Subject: Trolley for measuring platform edges

We maintain stations on 1,067 mm gauge lines. Our crews still check with staff and tape how high and how far out each platform edge lies. We want a hand-pushed laser trolley that does this without touching the edge. We expect to buy 12 a year.

The rail head is 65 mm wide. Gauge runs from 5 mm tight to 30 mm wide. We meet 105 mm of cant, 18 mm of twist in 5 m, and grades of 35 per mille. Edges lie 760 to 1,100 mm above the rail tops and 1,485 mm from the track centre, up to 180 mm more on curves. We need a profile every 0.5 m at 4 km/h, within 3 mm, which the operator can see while walking. A charge must last 8 hours, in rain too.

Two people lift the trolley on and off the track, so it may weigh 45 kg at most. Made small for the van, it must fit 1,550 x 650 x 850 mm. One person must be able to make it small, and nothing may drop on their hands.

It must never connect the two rails electrically, because the track circuits stay live. Nothing may hang more than 30 mm below the rail tops, or it will catch at crossings. If the operator lets go on a grade, it must stop by itself. People will push and pull its grips and controls, and lean down on the measuring head, with 150 N.

Without the laser instrument and the computer, we can pay about 9,000 euros for each trolley, and nothing up front for tooling. Our depot has a saw, a drill, a small lathe and a mill, and would like to do its own repairs.

---

## What the track asks

I budget 44 kg, ballast included, which weighs 432 N.

- **Grade:** 432 × 0.035 = 15 N pulls the trolley away.
- **Cant:** 432 × 105 / 1,067 = 43 N pulls it sideways.
- **Twist:** over a 440 mm wheelbase the rail rises 18 / 5,000 × 440 = 1.6 mm.
- **Pace:** 4 km/h is 1.11 m/s, so the scanner must give 2.2 profiles a second.
- **Hands:** 150 N at any grip or control, or down on the head.

## Standing true on twisted track, and still fitting the van

| Question | Chosen | Rejected, and why |
|---|---|---|
| Support | Two wheels on the platform rail, one on the far rail | Four wheels on a stiff frame: one lifts by 1.6 mm, and the head rocks |
| Frame | Two welded trusses, 220 mm over their outer faces | One central beam: with hinge pins 60 mm apart, 0.05 mm of play moves the head 0.8 mm; at 195 mm it is 0.26 mm |
| Mast | Folds inward between the trusses | Fixed: the head reaches 1,474 mm, against 850 mm allowed. Lift-off: a loose piece to carry and realign |
| Head height | Pinned by hand in 24 holes, 20 mm apart | Motor and screw: more cost and battery for something set once per platform |
| Frame metal | 6063 aluminium tube | Steel of the same sections: the frame's estimated 12 kg becomes 35 kg, and the trolley 67 kg |

The price and the 12 a year decide the construction. The frame is stock tube, sawn, drilled and welded. Castings would need patterns first.

## Seeing the edge

With the head at its working height, the mirror stands 899 mm from the track centre and 1,349 mm above the rails. A standard 1,100 mm edge is then 586 mm out and 249 mm down: 637 mm away, at 23° below level. On the widest curve it is about 805 mm away, at 18°. A bought scanner for 500 to 1,000 mm, with a 31.6° fan centred 26.6° down, covers both. Lowering the head by 340 mm gives the same view of a 760 mm edge.

The mast is 50 × 60 × 4 mm tube. It hinges 310 mm above the rails and bears on a stop plate at 696 mm. An error of 0.05 mm at the stop becomes 0.05 × 1,000 / 386 = 0.13 mm at the carriage.

## Finding the track centre

Two fixed side rollers touch the platform rail's gauge face. Two more, on a sprung slide, touch the far rail, and a linear sensor reads the slide. Travel is −10 to +35 mm.

The two slide springs have about 1.42 N/mm each and are pressed by 98 mm, which gives 278 N. At the widest gauge, +30 mm, 193 N remains, and at +35 mm 179 N. The wheels' sideways grip, taken as 0.28 × 432 = 121 N, and the 43 N from cant add up to 164 N, so the datum rollers stay on the rail if that assumed grip is right; if it is higher, the springs must be stronger. A toggle lever draws the slide back for setting down and latches there.

A measuring wheel of 200 mm circumference on a 200-pulse encoder gives 1 mm a pulse. It is sprung, and lifts 25 mm into the wheel beam so that its shaft never carries the trolley.

## Stopping when let go

A parking pin alone depends on someone remembering it. I keep one for parking, and add a brake that is on unless a bicycle lever at the grip is held. A spring presses a rubber pad on the far wheel with 60 N. At a wet friction of 0.3 that brakes with 18 N, against 15 N.

The brake needs load on that wheel, about 140 N by estimate, with the ballast. The outrigger rollers beside it therefore stand 1.5 mm clear of the rail. They carry when the trolley is leaned on, and where the 80 mm wheel would sink into a gap wider than 2 × √(40² − 38.5²) = 22 mm.

## Folding a mast that wants to fall

A 650 N gas spring has a 39 mm lever when the mast is upright: 25 N m onto the stop. Folded, the lever is 107 mm and the gas force about 810 N: 87 N m, against an estimated 71.5 N m of weight. At −10 °C the gas keeps 263 / 293 = 90% of its force, which leaves 78 N m; a 550 N spring would have only 66 N m there, and let the mast drop. On these estimates the folded mast stays up in the cold by only 9%, and the spring's tolerance is still to be worked out; the price is a harder push to fold it. A pin locks it down for carrying; a hand must be on the mast when the pin is drawn, because it then rises with about 15 N m.

## Leaning on the push rod and the head

At 370 mm from the pivot, 150 N across the track gives 55.5 N m. The 15.94 mm journal sees 55,500 / 398 = 140 MPa. The 14 × 3 mm tube sees 150 × 310 / 241 = 193 MPa where it enters its eye, so it is 7075, not 6063.

Such a pull also tips the trolley toward the platform. With the rod upright it has 150 × 0.895 = 134 N m, and on full cant the 43 N, about 420 mm up by estimate, add 18 N m: 152 N m, which asks for 152 / 1.132 = 134 N on the far wheel. Without ballast that wheel has about 100 N. Two steel bars, screwed onto the far ends of the chords, therefore add 4.2 kg at 1,086 mm from the platform rail: 4.2 × 9.81 × 1.086 / 1.132 = 40 N more, which makes 140 N, or 158 N m.

Leaning on the head's front edge gives 150 × 0.4 + 18 + 15 × 1.35 = 98 N m on full cant, which these hold. At its knobs, 1.3 m up, 150 N across the track gives 195 N m and tips the trolley: setting the head needs a prop on the platform side. Along the track it tips too, because the weight holds at most 432 × 0.22 = 95 N m, so the prop must also hold that way. The push rod's pull along the track is still to be worked out.

## Pieces

| Family | Material | Process and what it asks |
|---|---|---|
| Frame tubes, wheel beam | 6063-T6 | Sawn and drilled in a jig, welded; bearing seats reamed in line afterwards |
| Tube and beam caps, hangers, outrigger arms, cheeks | 6061-T6 | Laser cut flat, welded |
| Mast foot, slider, lever and link, carriage side plates | 6061-T6 | Milled; threads in the solid |
| Cases, hood, trays, saddle | 5052-H32 | Laser cut and folded; weather-tight corners welded |
| Wheels, outriggers, roller blocks, fork | Phenolic laminate | Turned or milled; they insulate |
| Side rollers, guide bushes | Acetal | Turned; circlips hold the bushes in their seats and the bearings in the rollers |
| Axles, guide rods, rod pivot | Stainless 303 | Turned or ground from bar |
| Ballast | S235 steel | Sawn from 60 × 25 mm flat bar, drilled, painted |

Bearings, scanner, encoder, gas spring, index plungers, hinges, knobs and brake lever are bought. Nothing needs a die.

## Power and leads

The scanner system and the rest draw about 16 W, or 1.3 A at 12 V. A 12 Ah lead-acid battery gives about 11 Ah at that rate: 8.4 hours when new. At the cases the leads end in M12 plugs, coded or with different pin counts so that none fits another's socket. The head cable runs freely through a guide and hangs in a loop that takes up the head's travel.

## Putting it together, and mending it

1. Weld the frame in a jig, ream the bores in line, coat.
2. Fit nuts, bushes and handles, then wheels, the two fixed side rollers, brake and ballast.
3. Fit the odometer and both cases.
4. Thread the guide rods through slider, springs and collars; push the collars back and set them.
5. Hinge in the finished mast, clip on the gas spring while the mast leans out, and fit the stop plate.
6. Slide the head on from the top; fit tray, laptop, push rod and cables.
7. Calibrate on a reference track.

A wheel drops out once its axle is unscrewed and drawn, on the beam together with its cap. The battery case lifts out after two thumb screws and its plug.

## Check against the brief

| Target | Verdict |
|---|---|
| Gauge −5 to +30 mm | Met: −10 to +35 mm |
| Edge positions | Met by geometry: 637 to 805 mm away, inside the fan |
| Cant 105 mm | To be tested: 193 N against 164 N at the widest gauge |
| Twist | Met: three wheels stand, and the outriggers lose 152 × 18 / 5,000 = 0.5 of their 1.5 mm |
| Profile every 0.5 m at 4 km/h | To be tested: 2.2 profiles a second |
| Within 3 mm | To be tested on the reference track |
| Profile visible while walking | Not shown: the screen faces the operator from about 700 mm above the rails; to be tried in sun, and raised if it can't be read |
| 8 hours | Not met for the battery's life: 8.4 hours new, but 6.7 at 80% of its capacity, when it counts as worn; it needs a larger one. The laptop's own battery must be bought for 8 hours |
| Rain | To be tested |
| 45 kg | Budget 44 kg; the pieces add up to about 43.7 kg, with the 4.2 kg of ballast and before the second brake, the prop and the larger battery: to be weighed |
| 1,550 × 650 × 850 mm | Met: 1,373 × 560 × 753 mm, rod hanging, knob drawn back |
| Folded by one person, nothing drops | To be tested: at −10 °C the gas has 78 N m against an estimated 71.5 N m of weight. Not met for the head's 50 N: its wet drag pad holds 55 N new, but 47 N worn by 3.2 mm, and needs stronger springs |
| Rails not connected | Every contact with the rails is plastic; to be tested wet |
| 30 mm below the rail tops | Met: 25 mm, at the side rollers' screw heads |
| Stops on 35 per mille | Not met: 18 N against 15 N when wet, but all of it hangs on one wheel's grip |
| 150 N by hand | Push rod across the track: 193 MPa in the tube, which yields at about 455, and 140 MPa in its pivot, at about 190; the tube's pin hole and the pivot's sharp corner are still to be worked out. Against tipping, 158 N m hold against 152 N m by estimate: the far wheel's load to be measured. Not met at the head's knobs: 195 N m, which needs the prop. The push rod's pull along the track is still to be worked out. The rod's swing stop, the lever and the head to be proof-loaded |
| 9,000 euros | Not costed: prices for pieces, welding and jigs are needed before release |
| 12 a year, no tooling, depot repair | No dies or moulds, but the drilling and welding jigs must be paid for within the price. Depot repair is met for the sawn, drilled, turned and milled pieces; laser-cut, ground and welded ones need a supplier |

The weak spots are my own, and stay open. The gas spring's margin at −10 °C is 9%, and stands on an estimated weight, so the mast must be weighed before the spring is ordered. The brake depends on one wheel: to hold 15 N it must grip the rail with 15 / 140 = 0.11 of its load, and a wet, greasy rail may give less. A second spring brake on the same lever must act on a platform-side wheel, which carries about as much; it must lie inside the beam, because a carrying handle stands over the wheel, and its cable and the pull at the lever have to be worked out. Against tipping, the ballast leaves a margin of only 4%, on an estimated wheel load, so that load must be measured on the first trolley; about 1.3 kg is left below 45 kg for the second brake, the prop, the larger battery and any more ballast. The head's height is read from a scale and typed in, so a slip of the finger becomes a measuring error: a height sensor, or a second entry that must agree, has to be added. There is no cant sensor: edges are measured in the plane of the rails.

I have not yet drawn the second brake, the prop, the stronger drag springs or the larger battery into the model below. I will not release the trolley for building until they are in.

design.py (build123d, millimetres) builds the pieces and their assembly, and ends with product, the parts list, where each made piece names the folder of its shop programs. Part 1 of 6:

FILE: design.py
"""Hand-pushed laser trolley that measures a platform edge from 1067 mm gauge track.

x runs across the track (platform at -x), y along it. Heights are above the rail tops.
The push rod is drawn toward +y; it swings over to -y, where the operator faces the screens.
"""
import math
from collections import namedtuple
from functools import cache

from build123d import *


PX, NX, PY, NY, PZ, NZ = (1, 0, 0), (-1, 0, 0), (0, 1, 0), (0, -1, 0), (0, 0, 1), (0, 0, -1)
UP, DOWN = (Align.CENTER, Align.CENTER, Align.MIN), (Align.CENTER, Align.CENTER, Align.MAX)
SIDES = (-1, 1)


def sin(angle):
    return math.sin(math.radians(angle))


def cos(angle):
    return math.cos(math.radians(angle))


def tan(angle):
    return math.tan(math.radians(angle))


# ---- Standard sizes
PITCH = {3: 0.5, 4: 0.7, 5: 0.8, 6: 1, 8: 1.25, 10: 1.5, 12: 1.75}
CLEAR = {3: 3.4, 4: 4.5, 5: 5.5, 6: 6.6, 8: 9}
SINK = 2.24  # ISO 10642 head, in thread diameters
CAP_HEAD = {3: (5.5, 2.5), 4: (7, 3), 5: (8.5, 4), 6: (10, 5), 8: (13, 6)}  # ISO 4762: head, key
BUTTON_HEAD = {3: (5.7, 2), 4: (7.6, 2.5), 5: (9.5, 3), 6: (10.5, 4)}  # ISO 7380: head, key
SHOULDER = {6: (5, 9.5, 3.8, 2.4, 10, 4.5, 3), 8: (6, 11, 4.58, 2.6, 13, 5.5, 4),
            16: (12, 18, 9.57, 4, 24, 11, 8)}  # ISO 7379: thread and its length, neck and its length, head and its height, key
SHOULDER_OVER = 0.2  # a shoulder is so much longer than its name
CLINCH = {3: (4.2, 6.3, 1.5), 4: (5.4, 7.9, 2), 5: (6.4, 8.7, 2), 6: (8.75, 11, 4)}  # hole, body, height
BLIND_NUT, BLIND_L, BLIND_THREAD, CLINCH_SHANK = {4: (5.2, 7.9), 5: (6, 8.7)}, 11.2, 7.1, 0.9  # closed clinch nuts for the same holes: barrel, shoulder
RIVET_NUT = {4: (6, 9, 1, 11, 4.5, 4.7), 6: (9, 13, 1.5, 15.5, 6.5, 7.2), 8: (11, 16, 1.5, 20.5, 8, 9)}  # hole, head, its height, length, thread, neck
Bearing = namedtuple("Bearing", "bore outside width ring")
B6001, B608 = Bearing(12, 28, 8, 17.1), Bearing(8, 22, 7, 12.5)
LOCK_NUT = {5: (8, 4.7, 6.2), 6: (10, 5.2, 7), 10: (16, 8.4, 11.4)}  # ISO 7040: flats, the hexagon's height, the whole height
Circlip = namedtuple("Circlip", "groove slot thick band lug gap")
BORE_CLIP, SHAFT_CLIP = Circlip(23, 1.1, 1, -2.2, -4.2, 5.1), Circlip(17, 1.3, 1.2, 2.4, 3.9, 3.6)  # DIN 472 22 and DIN 471 18
NYLON = {6: (6.4, 12, 1.6), 8: (8.4, 16, 1.6), 16: (17, 30, 3)}  # washers: bore, outside, thickness
WIDE_WASHER = (10.5, 30, 2.5)  # ISO 7093 M10
LEAD_IN, SEAT_GRIP = 0.5, 0.09  # a press fit in plastic is so much tight
ACCESS_D, VENT_D, DRAIN_D = 12, 4, 8  # holes for a screw's head, for welding gas and for rain
BLANK_D = 20  # a hole that a snap-in plug shuts
Plunger = namedtuple("Plunger", "m pitch pin travel thread flats hexagon knob knob_h")
SMALL_PLUNGER, LARGE_PLUNGER = Plunger(10, 1, 4.96, 5, 17, 13, 6, 21, 20), Plunger(12, 1.5, 5.96, 6, 20, 14, 7, 25, 24)  # index plungers
LONG_PLUNGER = SMALL_PLUNGER._replace(travel=8)
Spring = namedtuple("Spring", "wire outer coils free fitted")

# ---- Track: two lengths of JIS 50N rail, on which the trolley stands; they are no part of it
GAUGE = 1067
RAIL_H, RAIL_HEAD, RAIL_FOOT, RAIL_WEB, RAIL_L = 153, 65, 127, 15, 1200
RAIL_X = (GAUGE + RAIL_HEAD) / 2
TRAVEL = 300  # each way

# ---- Welded frame
TUBE_W, TUBE_WALL, TUBE_R = 25, 3, 1
DEEP, SLIM, TOWER = 40, 30, 50  # depths of the three tube sizes
FRAME_Y = 110
TRUSS_Y, INNER_Y = FRAME_Y - TUBE_W / 2, FRAME_Y - TUBE_W
CHORD_Z, MID_RAIL_Z, TRAY_RAIL_Z, TOWER_TOP = 75, 457, 527, 725
DECK_Z = CHORD_Z + DEEP / 2
MAST_X, MID_POST_X, REAR_POST_X, END_X = -670, -62, 133, 602.5
SLOPE, LEG_LEAN = 31, 35
CAP_T, PLATE_T = 3, 5
BEAM_L, BEAM_W, BEAM_H, BEAM_WALL, BEAM_TOP = 554, 70, 80, 5, 104
BEAM_IN, BEAM_OUT = -RAIL_X + BEAM_W / 2, -RAIL_X - BEAM_W / 2
BATTERY_TUBES_X, SIGNAL_TUBES_X = (-400, -215), (-25, 150)
SLIDE_MEMBERS_X = (402.5, 527.5)
CRADLE_Z, CRADLE_GAP, CRADLE_H = 330, 110, 125  # the gap leaves 25 each side of the mast, for fingers and the head cable
PAD_L, PAD_W, PAD_T = 40, 24, 10
CRADLE_PAD_L, CRADLE_PAD_Y = 16, 21  # one each side of the mast's scale
TOWER_PLUG_Z = 696
TOWER_IN, REAR_FACE = MAST_X + TOWER / 2, REAR_POST_X + SLIM / 2
DIAGONAL_RISE = DEEP / cos(SLOPE)  # the diagonal's depth, measured upright
DIAGONAL_Z = TOWER_TOP - DIAGONAL_RISE / 2
KNEE_Z = BEAM_TOP + (-RAIL_X - MAST_X) / tan(LEG_LEAN)
REAR_POST_Z = TOWER_TOP - (REAR_POST_X - TOWER_IN) * tan(SLOPE)
TRAY_RAIL_X = TOWER_IN + (TOWER_TOP - TRAY_RAIL_Z) / tan(SLOPE)
DIAGONAL_FOOT_X, LEG_DRAIN_X = TOWER_IN + (DIAGONAL_Z - DECK_Z) / tan(SLOPE), -550  # the legs drain through the beam, beside the measuring wheel

Tube = namedtuple("Tube", "depth length start end start_bevel end_bevel", defaults=(0, 0, 0, 0))  # mitres in degrees
CHORD = Tube(DEEP, END_X - BEAM_IN, end_bevel=45)
END_MEMBER = Tube(DEEP, 2 * TRUSS_Y, start_bevel=-45, end_bevel=45)
DIAGONAL = Tube(DEEP, (DIAGONAL_Z - DECK_Z) / sin(SLOPE), -SLOPE, 90 - SLOPE)
MID_RAIL = Tube(SLIM, (TOWER_TOP - DIAGONAL_RISE - MID_RAIL_Z) / tan(SLOPE), 0, SLOPE - 90)
TRAY_RAIL = Tube(SLIM, REAR_FACE - TRAY_RAIL_X, SLOPE - 90)
MID_POST = Tube(DEEP, TOWER_TOP - DIAGONAL_RISE - (MID_POST_X - TOWER_IN) * tan(SLOPE) - DECK_Z, 0, SLOPE)
REAR_POST = Tube(SLIM, TRAY_RAIL_Z - SLIM / 2 - REAR_POST_Z, SLOPE)
UPRIGHT = Tube(TOWER, TOWER_TOP - KNEE_Z, -LEG_LEAN / 2)
LEG = Tube(TOWER, (KNEE_Z - BEAM_TOP) / cos(LEG_LEAN), LEG_LEAN, LEG_LEAN / 2)
CROSS_TUBE = Tube(SLIM, 2 * INNER_Y)
SLIDE_MEMBER = Tube(DEEP, 2 * INNER_Y)

# ---- Carrying handles
HANDLE_D, HANDLE_SPAN, HANDLE_H, HANDLE_R, HANDLE_THREAD = 12, 135, 48, 18, 15
CHORD_HANDLE_X, TOWER_HANDLE_Z, BEAM_HANDLE_Y = 252, 560, 192
HANDLE_FEET = [s * HANDLE_SPAN / 2 for s in SIDES]

# ---- Wheels and rollers
WHEEL_D, WHEEL_W, WHEEL_Y, WHEEL_BORE, WHEEL_EDGE = 80, 40, 220, 22, 2
AXLE_Z = WHEEL_D / 2
AXLE_D, AXLE_L, AXLE_THREAD = B6001.bore - 0.04, BEAM_W, 15
SPACER_D, SPACER_BORE = 16, 12.2
END_FLOAT, NIP = 0.3, 0.5  # a wheel floats so much each way between its walls; an outrigger's stack stands so much proud of its axle
WHEEL_SPACER_L, BEARING_SPACER_L = (BEAM_W - WHEEL_W) / 2 - BEAM_WALL - END_FLOAT, WHEEL_W - 2 * B6001.width
AXLE_CAP_D, AXLE_CAP_T, AXLE_CAP_PCD, AXLE_WASHER_T = 40, 3, 28, 1.6
AXLE_CAP_SCREWS = [(AXLE_CAP_PCD / 2 * cos(a), AXLE_CAP_PCD / 2 * sin(a)) for a in (90, 210, 330)]
PARK_R, PARK_HOLES, PARK_HOLE, PARK_GAP = 28, 6, 5.5, 1  # the parking pin enters one of these holes in a wheel's side
PARK_SPACER_L = SMALL_PLUNGER.thread + PARK_GAP - (BEAM_W - WHEEL_W) / 2
HANGER_W, HANGER_H = 50, 31
OUTRIGGER_D, OUTRIGGER_W, OUTRIGGER_Y, OUTRIGGER_INSET = 60, 60, 152, 5
OUTRIGGER_Z = OUTRIGGER_D / 2 + 1.5  # it carries at the gaps of crossings, and stays clear of twisted track, so that the braked wheel keeps its load
ARM_X, ARM_T, ARM_BOSS_R, ARM_ROOT = 530, 10, 15, 32
OUTRIGGER_SPACER_L = AXLE_L + NIP - ARM_T - WHEEL_W
SIDE_ROLLER_D, SIDE_ROLLER_H, SIDE_ROLLER_Z, SIDE_ROLLER_LIP = 40, 14, -16, 18
SIDE_ROLLER_X = (GAUGE - SIDE_ROLLER_D) / 2
CARRIER_Z, CARRIER_T, STUD_L = 6, 16, 40  # the insulating lugs that carry the side rollers
ROLLER_SPACER_D, ROLLER_SPACER_BORE, ROLLER_SPACER_L = 12, 8.2, CARRIER_Z - SIDE_ROLLER_Z - B608.width / 2
BLOCK_W, BLOCK_H, BLOCK_T, BLOCK_REACH, BLOCK_R, BLOCK_WINDOW = 104, 94, 10, 30, 6, 22
BLOCK_SCREWS = [(s * 38, z) for s in SIDES for z in (AXLE_Z, 82)]

# ---- Gauge slide and its release toggle
GAUGE_RANGE = (-10, 35)
GUIDE_D, GUIDE_L, GUIDE_Y, GUIDE_END = 10, 430, 55, 545
# A bush is only pushed into its seat, and its circlip holds it. The 0.02 closes its bore by as much, which leaves 0.1 on the rod.
GUIDE_ROD_D, GUIDE_BUSH_GRIP = GUIDE_D - 0.12, 0.02
GUIDE_BUSH_D, GUIDE_BUSH_FLANGE, GUIDE_BUSH_T, GUIDE_BUSH_L = 18, 26, 5, 29
GUIDE_GROOVE = TUBE_W + 0.3  # from the flange
BUMP_D, BUMP_BORE, BUMP_L = 25, 10.5, 20  # off the rail the slide runs out onto these sleeves, which leave 25 for fingers
SLIDER_T, SLIDER_W, SLIDER_TOP, SLIDER_R, SLIDER_WINDOW = 16, 140, 90, 5, (64, 24)
SLIDER_X = SLIDE_MEMBERS_X[1] - TUBE_W / 2 - GUIDE_BUSH_T - BUMP_L - GAUGE_RANGE[1] - SLIDER_T / 2
FORK_REACH, FORK_GAP, FORK_ROOT, FORK_SCREW_Y, FORK_ROLLER_Y = 79, 88, 43, 50, 57
FORK_SINK_D, FORK_SINK = 13, 8  # the screws' heads lie inside the fork, clear of crossings and check rails
GAUGE_SPRING = Spring(2, 16, 36, 210, 112)  # on the rods' tails, under the signal case
TAIL_HOLE, SEAT_WASHER_T, COLLAR_D, COLLAR_L = 13, 2, 20, 10
GAUGE_SPRING_X = SIGNAL_TUBES_X[1] + TUBE_W / 2 + SEAT_WASHER_T
COLLAR_X = GAUGE_SPRING_X + GAUGE_SPRING.fitted
SENSOR_Y, SENSOR_D, SENSOR_L, SENSOR_NOSE, SENSOR_ROD = 22, 20, 85, 33, 80
TOGGLE_X, TOGGLE_Z, TOGGLE_Y = SLIDE_MEMBERS_X[0], 142, -12
LUG_T, LUG_FOOT, LUG_SCREWS_Y, LEVER_PIVOT, TOGGLE_PIN = 16, (32, 18), (8, 22), 8, 6
CRANK_R, LEVER_L, LEVER_W, LEVER_T, LEVER_KINK, LEVER_HUB_R = 35, 86, 18, 10, 71, 22
LEVER_OFFSET = LEVER_HUB_R - LEVER_W / 2  # the handle leaves the hub's top, and so keeps 25 for fingers from the sensor member, the rods and the signal case
# Lever and link are milled to thickness; each lies on a nylon washer and floats 0.6 under its screw's head
LEVER_SHOULDER, LINK_SHOULDER, LEVER_Y = 12, 10, TOGGLE_Y - NYLON[LEVER_PIVOT][2]
HORN_Y = LEVER_Y - LEVER_T
LINK_W, LINK_T, LINK_ARCH, LINK_BEND = 14, 8, 27, 15
LINK_L = SLIDER_X + GAUGE_RANGE[0] - TOGGLE_X + CRANK_R  # at dead centre the slide is right back


def crank_angle(slide):
    """The crank's angle from +x when the slide stands at that place; it swings under its pivot."""
    d = SLIDER_X + slide - TOGGLE_X
    return 360 - math.degrees(math.acos((CRANK_R**2 + d**2 - LINK_L**2) / (2 * CRANK_R * d)))


CRANK_A = crank_angle(0)
CRANK_PIN = (TOGGLE_X + CRANK_R * cos(CRANK_A), TOGGLE_Z + CRANK_R * sin(CRANK_A))
LINK_A = -math.degrees(math.asin(CRANK_R * sin(CRANK_A) / LINK_L))
PAST_CENTRE = 25  # there the springs keep the lever upright on its stop screw with 2.4 N m
COCKED = 180 - PAST_CENTRE
STOP_REACH, STOP_ASIDE = 28, LEVER_HUB_R + CAP_HEAD[6][0] / 2  # along and beside the upright handle
LEVER_STOP = (STOP_REACH * cos(COCKED - LEVER_KINK) + STOP_ASIDE * sin(COCKED - LEVER_KINK), STOP_REACH * sin(COCKED - LEVER_KINK) - STOP_ASIDE * cos(COCKED - LEVER_KINK))
LATCH_R, LATCH_HOLE = 15, 5.5  # a sprung pin above the pivot rides on the hub, and snaps into it when the lever is upright
LATCH_IN = SMALL_PLUNGER.thread + SMALL_PLUNGER.travel - LUG_T - NYLON[LEVER_PIVOT][2]

# ---- Dead man's brake; places are from the top of the single wheel
# A spring presses a rubber pad on the wheel with 60 N: 18 N of braking when wet, against 15 N on a grade of 35 per mille.
# The lever at the push rod's grip lifts it through a Bowden cable, with some 22 N at the fingers.
BRAKE_X, BRAKE_LIFT, BRAKE_PAD_T = 557, 5, 6  # the housing leaves 25 for fingers at the end handle
PISTON_D, PISTON_L, PISTON_BORE, PISTON_POCKET, NIPPLE_SEAT, WIRE_HOLE = 20, 37, 20.25, (15, 27), (6.5, 5), 2.5
BRAKE_SPRING = Spring(1.6, 14, 12, 56, PISTON_POCKET[1] + BRAKE_LIFT)
BRAKE_LOW, BRAKE_ROOF = DECK_Z + RIVET_NUT[6][2] - WHEEL_D, BRAKE_PAD_T + PISTON_L + BRAKE_LIFT
HOUSING_W, HOUSING_ROOF_T, HOUSING_FOOT, HOUSING_SCREW_Y = 28, 10, (22, 48, 8), 15
BRAKE_SCREWS = [(SLIDE_MEMBERS_X[1] - BRAKE_X, s * HOUSING_SCREW_Y) for s in SIDES]
ADJUSTER_L, ADJUSTER_OUT, ADJUSTER_HEAD, ADJUSTER_NUT_T = 16, 7, (9, 10), 3  # it takes up the pad's wear
BOWDEN_D, BOWDEN_WIRE, BOWDEN_IN = 5, 1.6, 8  # the sheath goes so far into its stops

# ---- Ballast on the chords' far ends
# It adds 40 N to the single wheel's load, so that 150 N at the upright push rod doesn't tip the trolley on full cant.
BALLAST, BALLAST_X, BALLAST_SCREWS, BALLAST_SINK = (180, TUBE_W, 60), 520, (-60, 60), 17

# ---- Odometer; places are (y, z) from the arm's pivot
ODO_Y, ODO_Z, ODO_T, ODO_STAND = 0, 88, 3, 4
ODO_WHEEL_D, ODO_WHEEL_W, ODO_HUB_D, ODO_HUB_L, ODO_HUB_Z, ODO_SET = 200 / math.pi, 12, 20, 14, 6, 8  # 200 round
ENCODER_AT = (-115, ODO_WHEEL_D / 2 - ODO_Z)
ENCODER_D, ENCODER_L, ENCODER_PILOT, ENCODER_PCD, ENCODER_SHAFT, ENCODER_REACH = 40, 39, 20, 30, 6, 20
ENCODER_HOLES = (90, 210, 330)
ODO_EDGES, ODO_TOP, ODO_BOTTOM, ODO_NOSE, ODO_GRIP = (-75, 62), 102, -81, (-140, -36), 36
ODO_WINDOW = (-62, 52, 26, 84)
ODO_TAB_Y, ODO_TAB_Z, ODO_TAB_W, ODO_SEAT_X = 38, 56, 20, 12
ODO_SWING = (-12, 2.5)  # the wheel drops by 5, and lifts by 25, which takes it right into the beam
ODO_STOP_Y, ODO_SLOT, ODO_STOP_WASHER_T = -60, 11, 1.6
ODO_NOTCH, ODO_NOTCH_AT = 38, (-119, -31)
ODO_PIVOT, ODO_BUSH_D, ODO_BUSH_FLANGE, ODO_BUSH_T, ODO_BUSH_PCD = 8, 14, 33, 5, 24
ODO_BUSH_L, ODO_BUSH_HOLES = ODO_STAND + ODO_T + ODO_BUSH_T, (90, 210, 330)
ODO_SPRING = Spring(1.4, 12, 12, 56, ODO_Z + ODO_TAB_Z - BEAM_TOP)  # 14 N on the rail

# ---- Mast, its hinge and its stop
MAST_D, MAST_W, MAST_WALL, MAST_BOTTOM, MAST_TOP = TOWER, 60, 4, 284, 1436
PIVOT_Z, PIVOT_D, PIVOT_L, PIVOT_BORE, PIVOT_FLANGE, SLEEVE_D, SLEEVE_L = 310, 16, 30, 18, 24, 25, 27
PLUG_D, PLUG_W, PLUG_R, PLUG_LEAD = MAST_D - 2 * MAST_WALL - 0.3, MAST_W - 2 * MAST_WALL - 0.3, 3, 1
FOOT_Y = TRUSS_Y - SLEEVE_L / 2 - 1.6  # 0.6 from the bush's flange
FOOT_D, FOOT_T, FOOT_H, CHEEK_T, FOOT_BORE = 56, 12, 42, 22, 22
FOOT_SCREWS_Z = (294, 316)
MAST_CAP_T, MAST_CAP_PLUG, MAST_CAP_SCREWS = 4, 14, (14, MAST_TOP - 8)
STOP_Z, STOP_W, STOP_H, STOP_T, STOP_END_T, STOP_MIDDLE = 696, 224, 62, 15, 8, 160
STOP_SCREWS = [(s * TRUSS_Y, t * 17) for s in SIDES for t in SIDES]
STOP_X, STOP_HOLE = -TOWER / 2 - RIVET_NUT[6][2], 7  # the plate lies on the rivet nuts' heads, and is set in wide holes
GUIDE_BLOCK = (34, 26, 50)
GUIDE_BLOCK_Y = MAST_W / 2 + 0.2 + GUIDE_BLOCK[1] / 2  # set to the mast in the screws' holes
GUIDE_BLOCK_SCREWS = [(s * 7, t * 14) for s in SIDES for t in SIDES]
# A ball plunger in each guide block snaps into the mast; they keep it up with some 30 N m while the knob is out
DETENT_X, DETENT_M, DETENT_L, DETENT_BALL, DETENT_STROKE, DETENT_HOLE = 11, 10, 19, 6, 2, 4.5
DETENT_Y = MAST_W / 2 + 0.7
DETENT_IN = MAST_W / 2 + math.sqrt(DETENT_BALL**2 - DETENT_HOLE**2) / 2 - DETENT_Y - DETENT_BALL / 2 + DETENT_STROKE
KNOB_STUD, KNOB_THREAD, KNOB_NECK, KNOB_KEEP = 35, 10, 6.2, 6  # the necked stud stays behind a short thread in the stop plate
KNOB_OUT, CLAMP_OUT = (KNOB_STUD - KNOB_THREAD - KNOB_KEEP) / PITCH[8] * 360, 15 * 360  # turn the mast's and the head's knob right back
STRIP_W, STRIP_T, INDEX_HOLE, INDEX_GAP, INDEX_PITCH = 20, 5, 6.1, 1.5, 20
HEAD_RANGE, OVERRUN = (-440, 20), 2
CARRIAGE_Z, CARRIAGE_H, PLUNGER_Z = 1310, 164, -10
PLUNGER_END = MAST_W / 2 + STRIP_T + INDEX_GAP
INDEX_Z = [CARRIAGE_Z + PLUNGER_Z + z for z in range(HEAD_RANGE[0], HEAD_RANGE[1] + 1, INDEX_PITCH)]
END_STOP_Z = CARRIAGE_Z + HEAD_RANGE[1] + CARRIAGE_H / 2 + OVERRUN + CAP_HEAD[4][0] / 2
BUFFER_D, BUFFER_H = 20, 20
BUMP_BLOCK, BUMP_SCREW_X, BUMP_Y = (40, 20, 20), 13, 11  # it carries the buffer on which the head comes down
BUMP_Z = CARRIAGE_Z + HEAD_RANGE[0] - CARRIAGE_H / 2 - OVERRUN - BUFFER_H - BUMP_BLOCK[2] / 2
STRIP_Z = (820, END_STOP_Z + 7)
STRIP_SCREWS_Z = (830, 1030, 1230, 1380)
POINTER_T, POINTER_X, POINTER_W, POINTER_GAP, POINTER_TIP = 2, 36, 14, 0.5, 10
SCALE_L, SCALE_T, TICK_W, TICK_DEEP, SCALE_READS = 630, 1.5, 0.4, 0.3, 600
SCALE_Z = CARRIAGE_Z + CARRIAGE_H / 2 + POINTER_T - SCALE_READS  # each index hole puts the pointer's top on a long tick
TICKS = [(z, 6 if z % INDEX_PITCH else 14) for z in range(10, SCALE_L, 10)]
# The head cable runs freely through a guide on the mast's side and hangs in a loop below it. The loop rises 11 with the head
# at its top stop, where 90 of slack is left, and sinks 221 with the head on its buffer, where it is still above the mast's foot.
CABLE_D, CLIP_WALL, CLIP_TAB, CABLE_GUIDE_D, CABLE_GUIDE_AT = 6, 1.2, 8, 16, (14, 760)
CLIP_REACH, CLIP_AXIS = CABLE_D / 2 + CLIP_TAB, CABLE_D / 2 + CLIP_WALL
MAST_CLIPS, CHORD_CLIPS_X = ((-1, -3, 650), (1, 11, 420)), (-470, -170)  # the cable's side, the screw's y and z
PAD_EDGE = (REAR_POST_X - PAD_W / 2 - MAST_X, CRADLE_Z + SLIM / 2 + PAD_T - PIVOT_Z)
FOLD = math.degrees(math.acos(MAST_D / 2 / math.hypot(*PAD_EDGE)) - math.atan2(PAD_EDGE[1], PAD_EDGE[0]))
# For carrying, a pin enters an index hole of the folded mast. Its plunger is clamped between wide washers in an oversize hole,
# and is set, by up to 3.5 each way, with the mast pressed on its pads.
CATCH_R, CATCH_T, CATCH_BOSS, CATCH_HOLE, CATCH_GAP, CATCH_NUT_T = INDEX_Z[15] - PIVOT_Z, 6, 18, 17, 4, 5
CATCH = (MAST_X + CATCH_R * sin(FOLD), MAST_W / 2 + STRIP_T + CATCH_GAP + LONG_PLUNGER.thread - WIDE_WASHER[2], PIVOT_Z + CATCH_R * cos(FOLD))

# ---- Gas spring behind the mast; places are (x, z)
STAY_FORCE, STAY_L, STAY_STROKE, STAY_ROD, STAY_TUBE, STAY_BODY = 650, 385, 150, 8, 18, 192
BALL_D, BALL_RISE, BALL_M, BALL_THREAD, BALL_FLATS, CUP_D, CUP_REACH = 10, 11, 8, 12.5, 13, 16, 20
STAY_FOOT, STAY_HEAD = (-628, 212), (-640, 593)
STAY_BLOCK, STAY_BLOCK_BACK, STAY_SCREWS = (62, 15, 40), 20, [(s * 13, t * 13) for s in SIDES for t in SIDES]
STAY_BOSS_D, STAY_BOSS_HOLE, STAY_Y = 18, 18.25, MAST_W / 2 + STAY_BLOCK[1] + BALL_RISE
STAY_BOSS_L, STAY_FITTED = FRAME_Y + 1 - STAY_Y - BALL_RISE, math.dist(STAY_FOOT, STAY_HEAD)
STAY_FOLDED = math.dist(STAY_FOOT, (MAST_X + (STAY_HEAD[0] - MAST_X) * cos(FOLD) + (STAY_HEAD[1] - PIVOT_Z) * sin(FOLD),
                                    PIVOT_Z - (STAY_HEAD[0] - MAST_X) * sin(FOLD) + (STAY_HEAD[1] - PIVOT_Z) * cos(FOLD)))

# ---- Carriage and head; places are from the carriage's middle
SIDE_Y, SIDE_T, SIDE_FRONT, SIDE_REAR, SIDE_R = 36, 10, -55, 50, 8
SHOE_D, SHOE_T, SHOE_SPIGOT, SHOE_L, SHOE_POCKET, CLAMP_STUD = 36, 5, 16, 8.5, 4, 12  # the shoe spreads the clamp's 2 kN over the mast's wall
SPOOL_D, SPOOL_FLANGE, SPOOL_WAIST, SPOOL_WAIST_W, SPOOL_PIN = 20, 28, 16, 26, 8
SPOOL_L, SPOOL_GAP = 2 * SIDE_Y - 0.4, MAST_W + 0.8
SPOOLS = [(s * ((MAST_D + SPOOL_D) / 2 + 0.05), t * 65) for s in SIDES for t in SIDES]  # set to the mast in the screws' holes
FRONT_SCREWS_Z, REAR_SCREWS_Z = (-28, 10, 48), (-32, 32)
REAR_PLATE_H, REAR_PLATE_T, CARRIAGE_CLIP = 84, 4, (31, 20)
# The drag pad presses with 240 N: it holds the head's 50 N with 55 N even on a wet mast, and keeps the front rollers on the mast.
# The index pin has no rest position, and springs back in as soon as it is let go
DRAG_PAD, DRAG_GROOVE, DRAG_POCKET = (16, 54, 60), (2.5, 22), (14.5, 10)
DRAG_SPRING = Spring(1.5, 14, 8, 40, SIDE_REAR - MAST_D / 2 - DRAG_PAD[0] + DRAG_POCKET[1])
DRAG_SPRINGS = [(s * 17, t * 18) for s in SIDES for t in SIDES]
DRAG_PIN, DRAG_PIN_L, DRAG_PIN_Y, DRAG_PIN_HOLE = 6, 16, 19, 6.2
DRAG_WEAR = MAST_D / 2 + DRAG_PAD[0] + DRAG_PIN_L + SHOULDER_OVER - SIDE_REAR - REAR_PLATE_T
HEAD_W, HEAD_PLATE_T, HEAD_PLATE_Z = 156, 10, (-40, CARRIAGE_H / 2)
HEAD_FACE = SIDE_FRONT - HEAD_PLATE_T
BASE_L, BASE_T, BASE_Z, BASE_RIM, BASE_SCREW_Y = 190, 8, -25, 22, 62
TILT, SEAT = 26.6, (-73.5, 74)  # the middle of the fan; the rear edge of the scanner's seat
SADDLE_L, SADDLE_T, SADDLE_LAP = 185, 2.5, 8
SADDLE_SCREWS = [(-175, BASE_Z), (-115, BASE_Z), (HEAD_FACE + HEAD_PLATE_T / 2, 0), (HEAD_FACE + HEAD_PLATE_T / 2, 35)]
SADDLE_HOLES, SADDLE_HOLE_D = [(-165, -3), (-118, 1)], 14
SCANNER_L, SCANNER_W, SCANNER_H, FAN = 180, 164, 75, 31.6
SCANNER_SCREWS = [(x, s * 45) for x in (-140, -40) for s in SIDES]
SCANNER_DOWELS, DOWEL_SLOT = [(-90, s * 55) for s in SIDES], (6, 4.3)  # one in a reamed hole, one in a slot
SCANNER_WINDOW, MIRROR_AT, SCANNER_PLUG = (136, 44), (-155, -33, 38), (0, -55, 22)
SCANNER_WALL, SCANNER_FLOOR, POST_T = 4, 10, 12
GALVO_D, GALVO_L, GALVO_Y, GALVO_SHAFT, MIRROR = 28, 28, -48, 4, (18, 24, 3)
DIODE_D, DIODE_L, LENS_D, LENS_L, LENS_Y, BOARD_T = 10, 18, 34, 40, 38, 1.6
DETECTOR_X, DETECTOR, CHIP, SCAN_RANGE = -100, (40, 36), (8, 30, 3), (500, 1000)
IMAGE = DETECTOR_X - BOARD_T - CHIP[2] - MIRROR_AT[0]  # from the lens's middle to the chip
SPOT_Y = [LENS_Y + (LENS_Y - MIRROR_AT[1]) * IMAGE / distance for distance in SCAN_RANGE]  # 7.2 and 3.6 off the lens's axis
DETECTOR_Y = round(sum(SPOT_Y) / 2, 1)
HOOD_L, HOOD_W, HOOD_T, HOOD_REAR = 204, 176, 1.5, 4
HOOD_SKIRT, HOOD_FLAP, HOOD_LIP = (70, 92), 38, 17
VISOR_W, VISOR_REACH, VISOR_SCREWS = 168, 14, [(s * 45, 66) for s in SIDES]
HOOD_SCREWS = [(x, s * 62) for x in (-150, -25) for s in SIDES]

# ---- Cases; places are from the middle of the front face, y into the case
CASE_T, LID_LIP, LID_GAP, GASKET_T, GASKET_W, SQUEEZE = 1.5, 20, 0.5, 6, 8, 2  # the foam is squeezed by a third
Case = namedtuple("Case", "at length height depth screw_z")
BATTERY_CASE = Case((-308, -90, 180), 222, 160, 120, 50)
SIGNAL_CASE = Case((110, -55, 210), 340, 190, 110, 60)
SOCKET_HOLE, SWITCH_HOLE = 16.2, 20  # M12 panel socket with an M16 body; round rocker switch
BATTERY, BATTERY_Y = (151, 98, 95), BATTERY_CASE.depth / 2  # 12 V 12 Ah block
BATTERY_FLOOR = CASE_T - BATTERY_CASE.height / 2
BATTERY_Z = BATTERY_FLOOR + GASKET_T - SQUEEZE
STRAP_W, STRAP_T, STRAP_FOOT, STRAP_SCREW_X = 30, 3, 102, 92
STRAP_X, STRAP_Z = BATTERY[0] / 2 + 0.5, BATTERY_Z + BATTERY[2] + GASKET_T - SQUEEZE
FOAM_PAD = (140, STRAP_W)
CASE_FEET = [(s * 60, y) for s in SIDES for y in (20, 85)]
MAIN_SWITCH, VOLTMETER_AT, VOLTMETER = (-92, 17), (68, 54), (60, 34)
OUTLET_AT, FUSE_AT, JACK_AT, VENT_AT = (58, -2), (48, 44), (80, 50), (22, 61)  # (y, z) on the end toward the mast
GRIP_SPAN, GRIP_RISE = 124, 18
HOLD_SCREWS, HOLD_WASHER_T, SEAL_WASHER_T = [(s * 90, -66) for s in SIDES], 1, 0.8
BATTERY_TRAY_L, BATTERY_TRAY_FRONT, BATTERY_TRAY_H, BATTERY_TRAY_T = 265, -10, 28, 2
DISPLAY_AT, DISPLAY, BREATHER_AT = (114, 66), (72, 36), (-98, -46)
LASER_SWITCH, GAUGE_SOCKET = (50, 20), (72, -60)  # (y, z) on the far end
SOCKET_Y, SOCKETS_Z = 55, {"laptop": 55, "scanner": 20, "power": -15, "encoder": -50}
BUFFER_Y = 24
BUFFERS = [(x - SIGNAL_CASE.at[0], s * BUFFER_Y - SIGNAL_CASE.at[1]) for x in SIGNAL_TUBES_X for s in SIDES]
CHASSIS, CHASSIS_Z, CHASSIS_Y, CHASSIS_T, STANDOFF_D, STANDOFF_THREAD = (304, 124), -18, 12, 2, 7.1, 6.5
CHASSIS_SCREWS = [(s * 143, CHASSIS_Z + t * 53) for s in SIDES for t in SIDES]
CONTROLLER, CONTROLLER_AT, CONVERTER, CONVERTER_AT = (120, 50, 100), (-55, -15), (64, 24, 36), (88, -55)
CONTROLLER_SCREWS = [(CONTROLLER_AT[0] + s * (CONTROLLER[0] / 2 + 6), CONTROLLER_AT[1] + t * 35) for s in SIDES for t in SIDES]
CONVERTER_SCREWS = [(CONVERTER_AT[0] + s * (CONVERTER[0] / 2 + 6), CONVERTER_AT[1]) for s in SIDES]
BOARD, BOARD_AT, BOARD_LIFT = (104, 68), (80, 6), 5
BOARD_HOLES = [(s * (BOARD[0] / 2 - 4.5), t * (BOARD[1] / 2 - 4.5)) for s in SIDES for t in SIDES]
BOARD_SCREWS = [(BOARD_AT[0] + u, BOARD_AT[1] - v) for u, v in BOARD_HOLES]
BOARD_PLUGS = {"power": (-34, -27), "laser switch": (-21, -27), "converter": (-8, -27), "controller": (7, -27), "gauge": (24, -27),
               "encoder": (-36, 27), "laptop": (-17, 27), "display": (14, 27)}  # first pin of each header
JST = {"VH": (3.96, 11), "XH": (2.5, 8), "PH": (2, 7)}  # pitch of each series, and the height over the board at which its leads start
PLUG_SERIES = dict.fromkeys(BOARD_PLUGS, "XH") | {"power": "VH", "converter": "VH", "display": "PH"}  # with their pin counts, these three take no other lead

# ---- Laptop and its tray
TRAY_X, TRAY_L, TRAY_T, TRAY_FAR, TRAY_RIM, TRAY_EAR, TRAY_EAR_X = -52, 404, 3, 135, 16, 32, 110
RAIL_TOP, RUBBER_FOOT_H, TRAY_FOOT_X = TRAY_RAIL_Z + SLIM / 2, 3, 150
TRAY_Z, TRAY_NEAR = RAIL_TOP + RUBBER_FOOT_H, -FRAME_Y - RIVET_NUT[6][2]
HINGE_X, HINGE_Z = 168, 1
HINGE, HINGE_T, HINGE_BARREL, HINGE_PIN, HINGE_SPLIT, HINGE_HOLES = 60, 7, 16, 8, 37.2, 18
HINGE_SCREWS_X = [s * HINGE_X + t * HINGE_HOLES for s in SIDES for t in SIDES]
TRAY_UP, TRAY_OPEN = 90, 180  # it stands on edge to let the mast pass
LAPTOP, LAPTOP_X, LAPTOP_Y, LAPTOP_LID_T, LID_OPEN = (290, 230, 24), 20, 15, 20, 40
LAPTOP_LIFT, LAPTOP_PAD_X = GASKET_T - SQUEEZE, 125  # on two foam pads, which the clamps squeeze
SERIAL_AT, SERIAL_NOSE, SERIAL_SCREW, SERIAL_HOOD = (-82, 14), (16.6, 8, 6), 12.5, (32, 15, 42)  # D-sub 9, at (y, z) on the side toward the mast
LAPTOP_HANDLE, LAPTOP_HANDLE_BAR, LAPTOP_HANDLE_Z = (122, 24, 10), 8, 11
LEDGE_W, LEDGE_H, CLAMP_L, CLAMP_FOOT, CLAMP_SCREWS = 6, 10, 90, 28, [(20, s * 30) for s in SIDES]

# ---- Push rod
ROD_Z, ROD_RISE, ROD_L, ROD_D, ROD_WALL = 525, 21, 430, 14, 3
ROD_BLOCK_T, ROD_BLOCK_W, ROD_BLOCK_Z = 20, 45, (473, RAIL_TOP)
ROD_STOP, ROD_STOP_D, ROD_STOP_L, ROD_STOP_HOLE = (-11, -38), 10, 45, 9.97
EYE_D, EYE_W, EYE_L, EYE_BORE, EYE_SOCKET, EYE_SOCKET_D, EYE_PIN, EYE_PIN_L = 30, 22, 60, 16, 28, 14.25, 4, 20
# The eye runs on the journal of a shouldered pin, whose collar is drawn onto the block with 60 N m. 150 N across the track at
# the grip bends the journal with 140 MPa, and doesn't lift the collar.
JOURNAL_D, JOURNAL_L, ROD_COLLAR, ROD_COLLAR_T = EYE_BORE - 0.06, EYE_W + 2 * NYLON[EYE_BORE][2] - 1, 30, 5
ROD_ROOT_M, ROD_ROOT_L, ROD_NUT_M, ROD_TIP_L, ROD_PITCH, RELIEF = 18, 19, 10, 23, 1.5, (1.15, 3)  # a thread's relief is so deep and wide
ROD_TIP = ROD_COLLAR_T + JOURNAL_L + ROD_TIP_L
DISC_H = 1.1  # the lock nut sets the discs to 500 N: 2 N m of friction against 0.8 of weight
EYE_X = REAR_FACE + ROD_BLOCK_T + ROD_COLLAR_T + NYLON[EYE_BORE][2] + EYE_W / 2
ROD_GRIP_D, ROD_GRIP_L = 24, 120
# A bicycle brake lever sits on a sleeve of 22.2, the handlebar size, and points aside, clear of the frame wherever the rod swings
PERCH_AT, PERCH_BORE, PERCH_D, PERCH_W, PERCH_T, PERCH_SLIT, PERCH_SCREW_X, PERCH_SLEEVE_L = 298, 22.2, 28, 16, 14, 2, -19, 20
BLADE_PIVOT, BLADE_ANCHOR, BLADE_TIP, BLADE_T, BLADE_PIN, BLADE_REST, BLADE_SWING, BARREL_END = (26, 12), (45, 10), (46, 112), 6, 5, -4, 15, -36
TIE_W, TIE_T, TIE_HEAD, ROD_TIE_AT, DIAGONAL_TIE_AT = 3.6, 1.2, (6.4, 4.6, 6.2), 130, 1100  # along the rod and the far diagonal
ROD_STOP_A = math.degrees(math.atan2(ROD_STOP[1], ROD_STOP[0]))
ROD_STOP_MISS = math.degrees(math.asin((EYE_W + ROD_STOP_D) / 2 / math.hypot(*ROD_STOP)))
ROD_RANGE = (ROD_STOP_A + ROD_STOP_MISS - ROD_RISE, ROD_STOP_A + 360 - ROD_STOP_MISS - ROD_RISE)


# ---- Features that many pieces share; each works inside the caller's BuildPart
def facing(point, out, x_dir=None):
    return Plane(point, x_dir=x_dir, z_dir=out).location


def drill(out, points, d, depth):
    """Holes that enter at points, in a face that looks along out."""
    with Locations(*[facing(p, out) for p in points]):
        Cylinder(d / 2, depth, align=DOWN, mode=Mode.SUBTRACT)


def tap_blind(out, points, m, depth):
    drill(out, points, m, depth)
    drill(out, points, m - PITCH[m], depth + 3 * PITCH[m])


def countersink(out, points, m, depth):
    drill(out, points, CLEAR[m], depth)
    with Locations(*[facing(p, out) for p in points]):
        Cone(m / 2, SINK * m / 2, (SINK - 1) * m / 2, align=DOWN, mode=Mode.SUBTRACT)


def block(xs, ys, zs, mode=Mode.ADD):
    """A box between two x, two y and two z."""
    with Locations((sum(xs) / 2, sum(ys) / 2, sum(zs) / 2)):
        Box(*(abs(b - a) for a, b in (xs, ys, zs)), mode=mode)


def across(size):
    return (-size / 2, size / 2)


def bend(centre, start, end, length, t):
    """A square bend of inside radius t about centre, from the radial direction start to end."""
    with Locations(facing(centre, Vector(start).cross(Vector(end)), start)):
        Cylinder(2 * t, length, arc_size=90, align=(Align.MIN, Align.MIN, Align.CENTER))
        Cylinder(t, length, mode=Mode.SUBTRACT)


def pan(place, length, width, height, t):
    """A sheet folded up on four sides, its underside on place; the corners close to 0.3."""
    # Those of the cases, their lids and the hood are welded shut before coating, and drawn without the bead
    with Locations(place):
        block(across(length - 4 * t), across(width - 4 * t), (0, t))
        for s in SIDES:
            bend((s * (length / 2 - 2 * t), 0, 2 * t), NZ, (s, 0, 0), width - 4 * t, t)
            bend((0, s * (width / 2 - 2 * t), 2 * t), NZ, (0, s, 0), length - 4 * t, t)
            block((s * (length / 2 - t), s * length / 2), across(width - 2 * t - 0.6), (2 * t, height))
            block(across(length - 2 * t - 0.6), (s * (width / 2 - t), s * width / 2), (2 * t, height))


def tube(size):
    """A frame tube along x from 0, its depth along y, with its mitres."""
    with BuildSketch(Plane.YZ.offset(-size.depth)) as section:
        RectangleRounded(size.depth, TUBE_W, TUBE_R)
        Rectangle(size.depth - 2 * TUBE_WALL, TUBE_W - 2 * TUBE_WALL, mode=Mode.SUBTRACT)
    extrude(section.sketch, size.length + 2 * size.depth)
    split(bisect_by=Plane((0, 0, 0), z_dir=(1, -tan(size.start), -tan(size.start_bevel))))
    split(bisect_by=Plane((size.length, 0, 0), z_dir=(-1, tan(size.end), tan(size.end_bevel))))


def vent(size):
    drill(NY, [(size.length / 2, -size.depth / 2, 0)], VENT_D, TUBE_WALL)


def handle_holes(out, points, through):
    """A handle's screw bears inside the near wall, and goes in through the far one."""
    drill(out, points, CLEAR[6], TUBE_WALL)
    drill(-Vector(out), [Vector(p) - Vector(out) * through for p in points], ACCESS_D, TUBE_WALL)


def turned(*profile):
    """Revolves (radius, z) corners about z."""
    with BuildSketch(Plane.XZ) as half:
        Polygon(*profile, align=None)
    revolve(half.sketch, Axis.Z)


def ring(bore, outside, length, edge=0.3):
    """A plain sleeve on z = 0 with broken edges."""
    a, b = bore / 2, outside / 2
    turned((a + edge, 0), (b - edge, 0), (b, edge), (b, length - edge), (b - edge, length), (a + edge, length), (a, length - edge), (a, edge))


def pin(d, length, edge=LEAD_IN):
    turned((0, 0), (d / 2 - edge, 0), (d / 2, edge), (d / 2, length - edge), (d / 2 - edge, length), (0, length))


def hexagon(flats, z0, z1, mode=Mode.ADD):
    with BuildSketch(Plane.XY.offset(z0)) as section:
        RegularPolygon(flats / 2, 6, major_radius=False)
    extrude(section.sketch, z1 - z0, mode=mode)


# ---- Frame
def make_chord():
    with BuildPart() as chord:
        tube(CHORD)
        handle_holes(PZ, [(CHORD_HANDLE_X + u - BEAM_IN, 0, TUBE_W / 2) for u in HANDLE_FEET], TUBE_W)
        for s in SIDES:  # for cable clips
            drill((0, s, 0), [(x - BEAM_IN, s * DEEP / 2, 0) for x in CHORD_CLIPS_X], RIVET_NUT[4][0], TUBE_WALL)
        drill(PY, [(x - BEAM_IN, DEEP / 2, 0) for x in (MID_POST_X, DIAGONAL_FOOT_X)], DRAIN_D, DEEP)  # post and diagonal drain right through it
        drill(PY, [(BALLAST_X + u - BEAM_IN, DEEP / 2, 0) for u in BALLAST_SCREWS], RIVET_NUT[6][0], DEEP)  # for the ballast's nuts, whichever side is up
    return chord.part


def make_end_member():
    with BuildPart() as member:
        tube(END_MEMBER)
        handle_holes(PY, [(TRUSS_Y + u, DEEP / 2, 0) for u in HANDLE_FEET], DEEP)
        drill(PZ, [(TRUSS_Y + s * GUIDE_Y, 0, TUBE_W / 2) for s in SIDES], BLANK_D, TUBE_W)  # the reamer and the guide rods go in here
    return member.part


def plain_tube(size):
    """It vents and drains through the piece on which it stands."""
    with BuildPart() as member:
        tube(size)
    return member.part


def vented_tube(size):
    with BuildPart() as member:
        tube(size)
        vent(size)
    return member.part


def make_diagonal():
    corner = (REAR_FACE - TUBE_WALL - TOWER_IN - DEEP / 2 * sin(SLOPE)) / cos(SLOPE)
    with BuildPart() as member:
        tube(DIAGONAL)
        drill(PY, [(corner - DRAIN_D / 2, DEEP / 2, 0)], DRAIN_D, TUBE_WALL)  # drains the rear post's lowest corner
    return member.part


def make_mid_rail():
    return vented_tube(MID_RAIL)


def make_tray_rail():
    return vented_tube(TRAY_RAIL)


def make_mid_post():
    return plain_tube(MID_POST)


def make_rear_post():
    return plain_tube(REAR_POST)


def make_leg():
    return plain_tube(LEG)


def make_stay_leg():
    """The far leg, through which the gas spring's boss is welded."""
    x, z = STAY_FOOT[0] + RAIL_X, STAY_FOOT[1] - BEAM_TOP
    with BuildPart() as leg:
        tube(LEG)
        drill(PZ, [(z * cos(LEG_LEAN) - x * sin(LEG_LEAN), -x * cos(LEG_LEAN) - z * sin(LEG_LEAN), TUBE_W / 2)], STAY_BOSS_HOLE, TUBE_W)
    return leg.part


def make_stay_boss():
    with BuildPart() as boss:
        Cylinder(STAY_BOSS_D / 2, STAY_BOSS_L, align=DOWN)
        tap_blind(PZ, [(0, 0, 0)], BALL_M, 15)
    return boss.part


def make_hinge_rail():
    with BuildPart() as rail:
        tube(TRAY_RAIL)
        vent(TRAY_RAIL)
        height = TRAY_Z + HINGE_Z - HINGE_HOLES - TRAY_RAIL_Z
        drill(PZ, [(TRAY_X + x - TRAY_RAIL_X, height, TUBE_W / 2) for x in HINGE_SCREWS_X], RIVET_NUT[6][0], TUBE_WALL)
    return rail.part


def upright(side):
    with BuildPart() as post:
        tube(UPRIGHT)
        handle_holes((0, 0, -side), [(TOWER_HANDLE_Z + u - KNEE_Z, 0, -side * TUBE_W / 2) for u in HANDLE_FEET], TUBE_W)
        drill(PZ, [(PIVOT_Z - KNEE_Z, 0, TUBE_W / 2)], SLEEVE_D, TUBE_W)
        drill(PZ, [(TOWER_PLUG_Z - KNEE_Z, 0, TUBE_W / 2)], BLANK_D, TUBE_WALL)
        drill(PY, [(STOP_Z + z - KNEE_Z, TOWER / 2, 0) for y, z in STOP_SCREWS if y > 0], RIVET_NUT[6][0], TUBE_WALL)
    return post.part


def make_near_upright():
    return upright(-1)


def make_far_upright():
    return upright(1)


def make_cross_tube():
    with BuildPart() as member:
        tube(CROSS_TUBE)
        handle_holes(PY, [(INNER_Y + s * BUFFER_Y, SLIM / 2, 0) for s in SIDES], SLIM)  # for buffers, or as drains
    return member.part


def make_spring_tube():
    with BuildPart() as member:
        add(make_cross_tube())
        drill(PZ, [(INNER_Y + s * GUIDE_Y, CHORD_Z - DECK_Z + SLIM / 2, TUBE_W / 2) for s in SIDES], TAIL_HOLE, TUBE_W)  # for the guide rods' tails
    return member.part


def bushed_tube():
    tube(SLIDE_MEMBER)
    drill(PZ, [(INNER_Y + s * GUIDE_Y, 0, TUBE_W / 2) for s in SIDES], GUIDE_BUSH_D, TUBE_W)


def make_slide_member():
    with BuildPart() as member:
        bushed_tube()
        drill(PY, [(INNER_Y + y, DEEP / 2, 0) for x, y in BRAKE_SCREWS], RIVET_NUT[6][0], TUBE_WALL)
        drill(NY, [(INNER_Y + s * (HANGER_W / 2 + 15), -DEEP / 2, 0) for s in SIDES], DRAIN_D, TUBE_WALL)
    return member.part

def make_sensor_member():
    with BuildPart() as member:
        bushed_tube()
        drill(PZ, [(INNER_Y + SENSOR_Y, 0, TUBE_W / 2)], 12.5, TUBE_W)  # for the gauge sensor's M12 nose
        handle_holes(PY, [(INNER_Y + TOGGLE_Y + y, DEEP / 2, 0) for y in LUG_SCREWS_Y], DEEP)
    return member.part


def make_wheel_beam():
    """A channel along x, lying on its back; -y is its outboard wall."""
    with BuildPart() as beam:
        block(across(BEAM_L), across(BEAM_W), (0, BEAM_H))
        block(across(BEAM_L), across(BEAM_W - 2 * BEAM_WALL), (BEAM_WALL, BEAM_H), Mode.SUBTRACT)
        drill(PY, [(s * WHEEL_Y, BEAM_W / 2, BEAM_TOP - AXLE_Z) for s in SIDES], B6001.bore, BEAM_W)
        drill(PY, [(s * WHEEL_Y + y, BEAM_W / 2, BEAM_TOP - z) for s in SIDES for y, z in BLOCK_SCREWS], CLINCH[5][0], BEAM_WALL)
        drill(NZ, [(s * BEAM_HANDLE_Y + u, 0, 0) for s in SIDES for u in HANDLE_FEET], CLEAR[6], BEAM_WALL)
        drill(NZ, [(s * TRUSS_Y, LEG_DRAIN_X + RAIL_X, 0) for s in SIDES], DRAIN_D, BEAM_WALL)
        drill(NY, [(s * WHEEL_Y + u, -BEAM_W / 2, BEAM_TOP - AXLE_Z - v) for s in SIDES for u, v in AXLE_CAP_SCREWS], 4, BEAM_WALL)
        drill(PY, [(WHEEL_Y, BEAM_W / 2, BEAM_TOP - AXLE_Z - PARK_R)], SMALL_PLUNGER.m, BEAM_WALL)  # for the parking pin
        # The odometer's spring pilot, pivot, stop and the notch for its wheel's hub
        drill(NZ, [(ODO_Y + ODO_TAB_Y, ODO_SEAT_X - BEAM_W / 2, 0)], 5, BEAM_WALL)
        drill(NY, [(ODO_Y + y, -BEAM_W / 2, BEAM_TOP - ODO_Z) for y in (0, ODO_STOP_Y)], 6.1, BEAM_WALL)
        with BuildSketch(Plane.XZ.offset(BEAM_W / 2)):
            with Locations((ODO_Y + ODO_NOTCH_AT[0], BEAM_H)):
                SlotCenterToCenter(2 * (BEAM_H - BEAM_TOP + ODO_Z + ODO_NOTCH_AT[1]), ODO_NOTCH, rotation=90)
        extrude(amount=-BEAM_WALL, mode=Mode.SUBTRACT)
    return beam.part


def end_cap(length, width):
    with BuildPart() as cap:
        with BuildSketch():
            RectangleRounded(length, width, TUBE_R)
        extrude(amount=CAP_T)
    return cap.part


def make_beam_cap():
    return end_cap(BEAM_W, BEAM_H)


def make_upright_cap():
    return end_cap(TOWER, TUBE_W)


def make_rail_cap():
    return end_cap(SLIM, TUBE_W)


def make_hanger():
    top = CHORD_Z - DEEP / 2 - AXLE_Z
    with BuildPart() as hanger:
        with BuildSketch() as outline:
            Polygon((-HANGER_W / 2, top), (-HANGER_W / 4, top - HANGER_H), (HANGER_W / 4, top - HANGER_H), (HANGER_W / 2, top), align=None)
            fillet(outline.vertices().group_by(Axis.Y)[0], 8)
            Circle(B6001.bore / 2, mode=Mode.SUBTRACT)
        extrude(amount=BEAM_WALL)
    return hanger.part


def make_outrigger_arm():
    """About its axle; the root lies toward +x."""
    reach, rise = OUTRIGGER_Y - FRAME_Y, CHORD_Z - OUTRIGGER_Z
    top, low = (reach, rise + ARM_ROOT / 2), (reach, rise - ARM_ROOT / 2)
    touch = [math.degrees(math.atan2(y, x) + s * math.acos(ARM_BOSS_R / math.hypot(x, y))) for s, (x, y) in ((1, top), (-1, low))]
    with BuildPart() as arm:
        with BuildSketch():
            with BuildLine():
                boss = CenterArc((0, 0), ARM_BOSS_R, touch[0], 360 + touch[1] - touch[0])
                Polyline(boss @ 1, low, top, boss @ 0)
            make_face()
            Circle(B6001.bore / 2, mode=Mode.SUBTRACT)
        extrude(amount=ARM_T)
    return arm.part


def make_catch_lug():
    """About its pin; the root lies on the cradle's cross tube."""
    root, low, high = REAR_POST_X + TUBE_W / 2 - CATCH[0], *(CRADLE_Z + s * (SLIM / 2 - 2) - CATCH[2] for s in SIDES)
    r = CATCH_BOSS
    with BuildPart() as lug:
        with BuildSketch() as outline:
            Polygon((root, low), (root + r, low), (r, -2 * r), (r, r), (-r, r), (root, high), align=None)
            fillet(outline.vertices().filter_by(lambda v: v.X > root + 1), 10)
            Circle(CATCH_HOLE / 2, mode=Mode.SUBTRACT)
        extrude(amount=CATCH_T)
    return lug.part


def make_cradle_cheek():
    """From the corner between cross tube and post; its slope leads the folding mast in."""
    width = INNER_Y - CRADLE_GAP / 2
    with BuildPart() as cheek:
        with BuildSketch() as outline:
            Polygon((0, 0), (width, 0), (width, CRADLE_H - 30), (width - 15, CRADLE_H), (0, CRADLE_H), align=None)
            fillet(outline.vertices().filter_by(lambda v: v.X > 0 and v.Y > 0), 6)
            with Locations((width / 2, CRADLE_H / 2 - 10)):
                SlotOverall(60, 12, rotation=90, mode=Mode.SUBTRACT)
        extrude(amount=PLATE_T)
    return cheek.part


def rubber_block(length):
    with BuildPart() as pad:
        with BuildSketch():
            RectangleRounded(PAD_W, length, 2)
        extrude(amount=PAD_T)
    return pad.part


def make_rubber_pad():
    return rubber_block(PAD_L)


def make_cradle_pad():
    return rubber_block(CRADLE_PAD_L)


def make_pivot_sleeve():
    with BuildPart() as sleeve:
        ring(PIVOT_BORE, SLEEVE_D - 0.1, SLEEVE_L, LEAD_IN)
    return sleeve.part


def make_rod_block():
    """Closes the far tray rail and carries the push rod's pivot and stop pin."""
    low, high = (z - ROD_Z for z in ROD_BLOCK_Z)
    with BuildPart() as lug:
        block((0, ROD_BLOCK_T), across(ROD_BLOCK_W), (low, high))
        drill(PX, [(ROD_BLOCK_T, 0, 0)], ROD_ROOT_M, ROD_BLOCK_T)
        drill(PX, [(ROD_BLOCK_T, *ROD_STOP)], ROD_STOP_HOLE, ROD_BLOCK_T)
    return lug.part
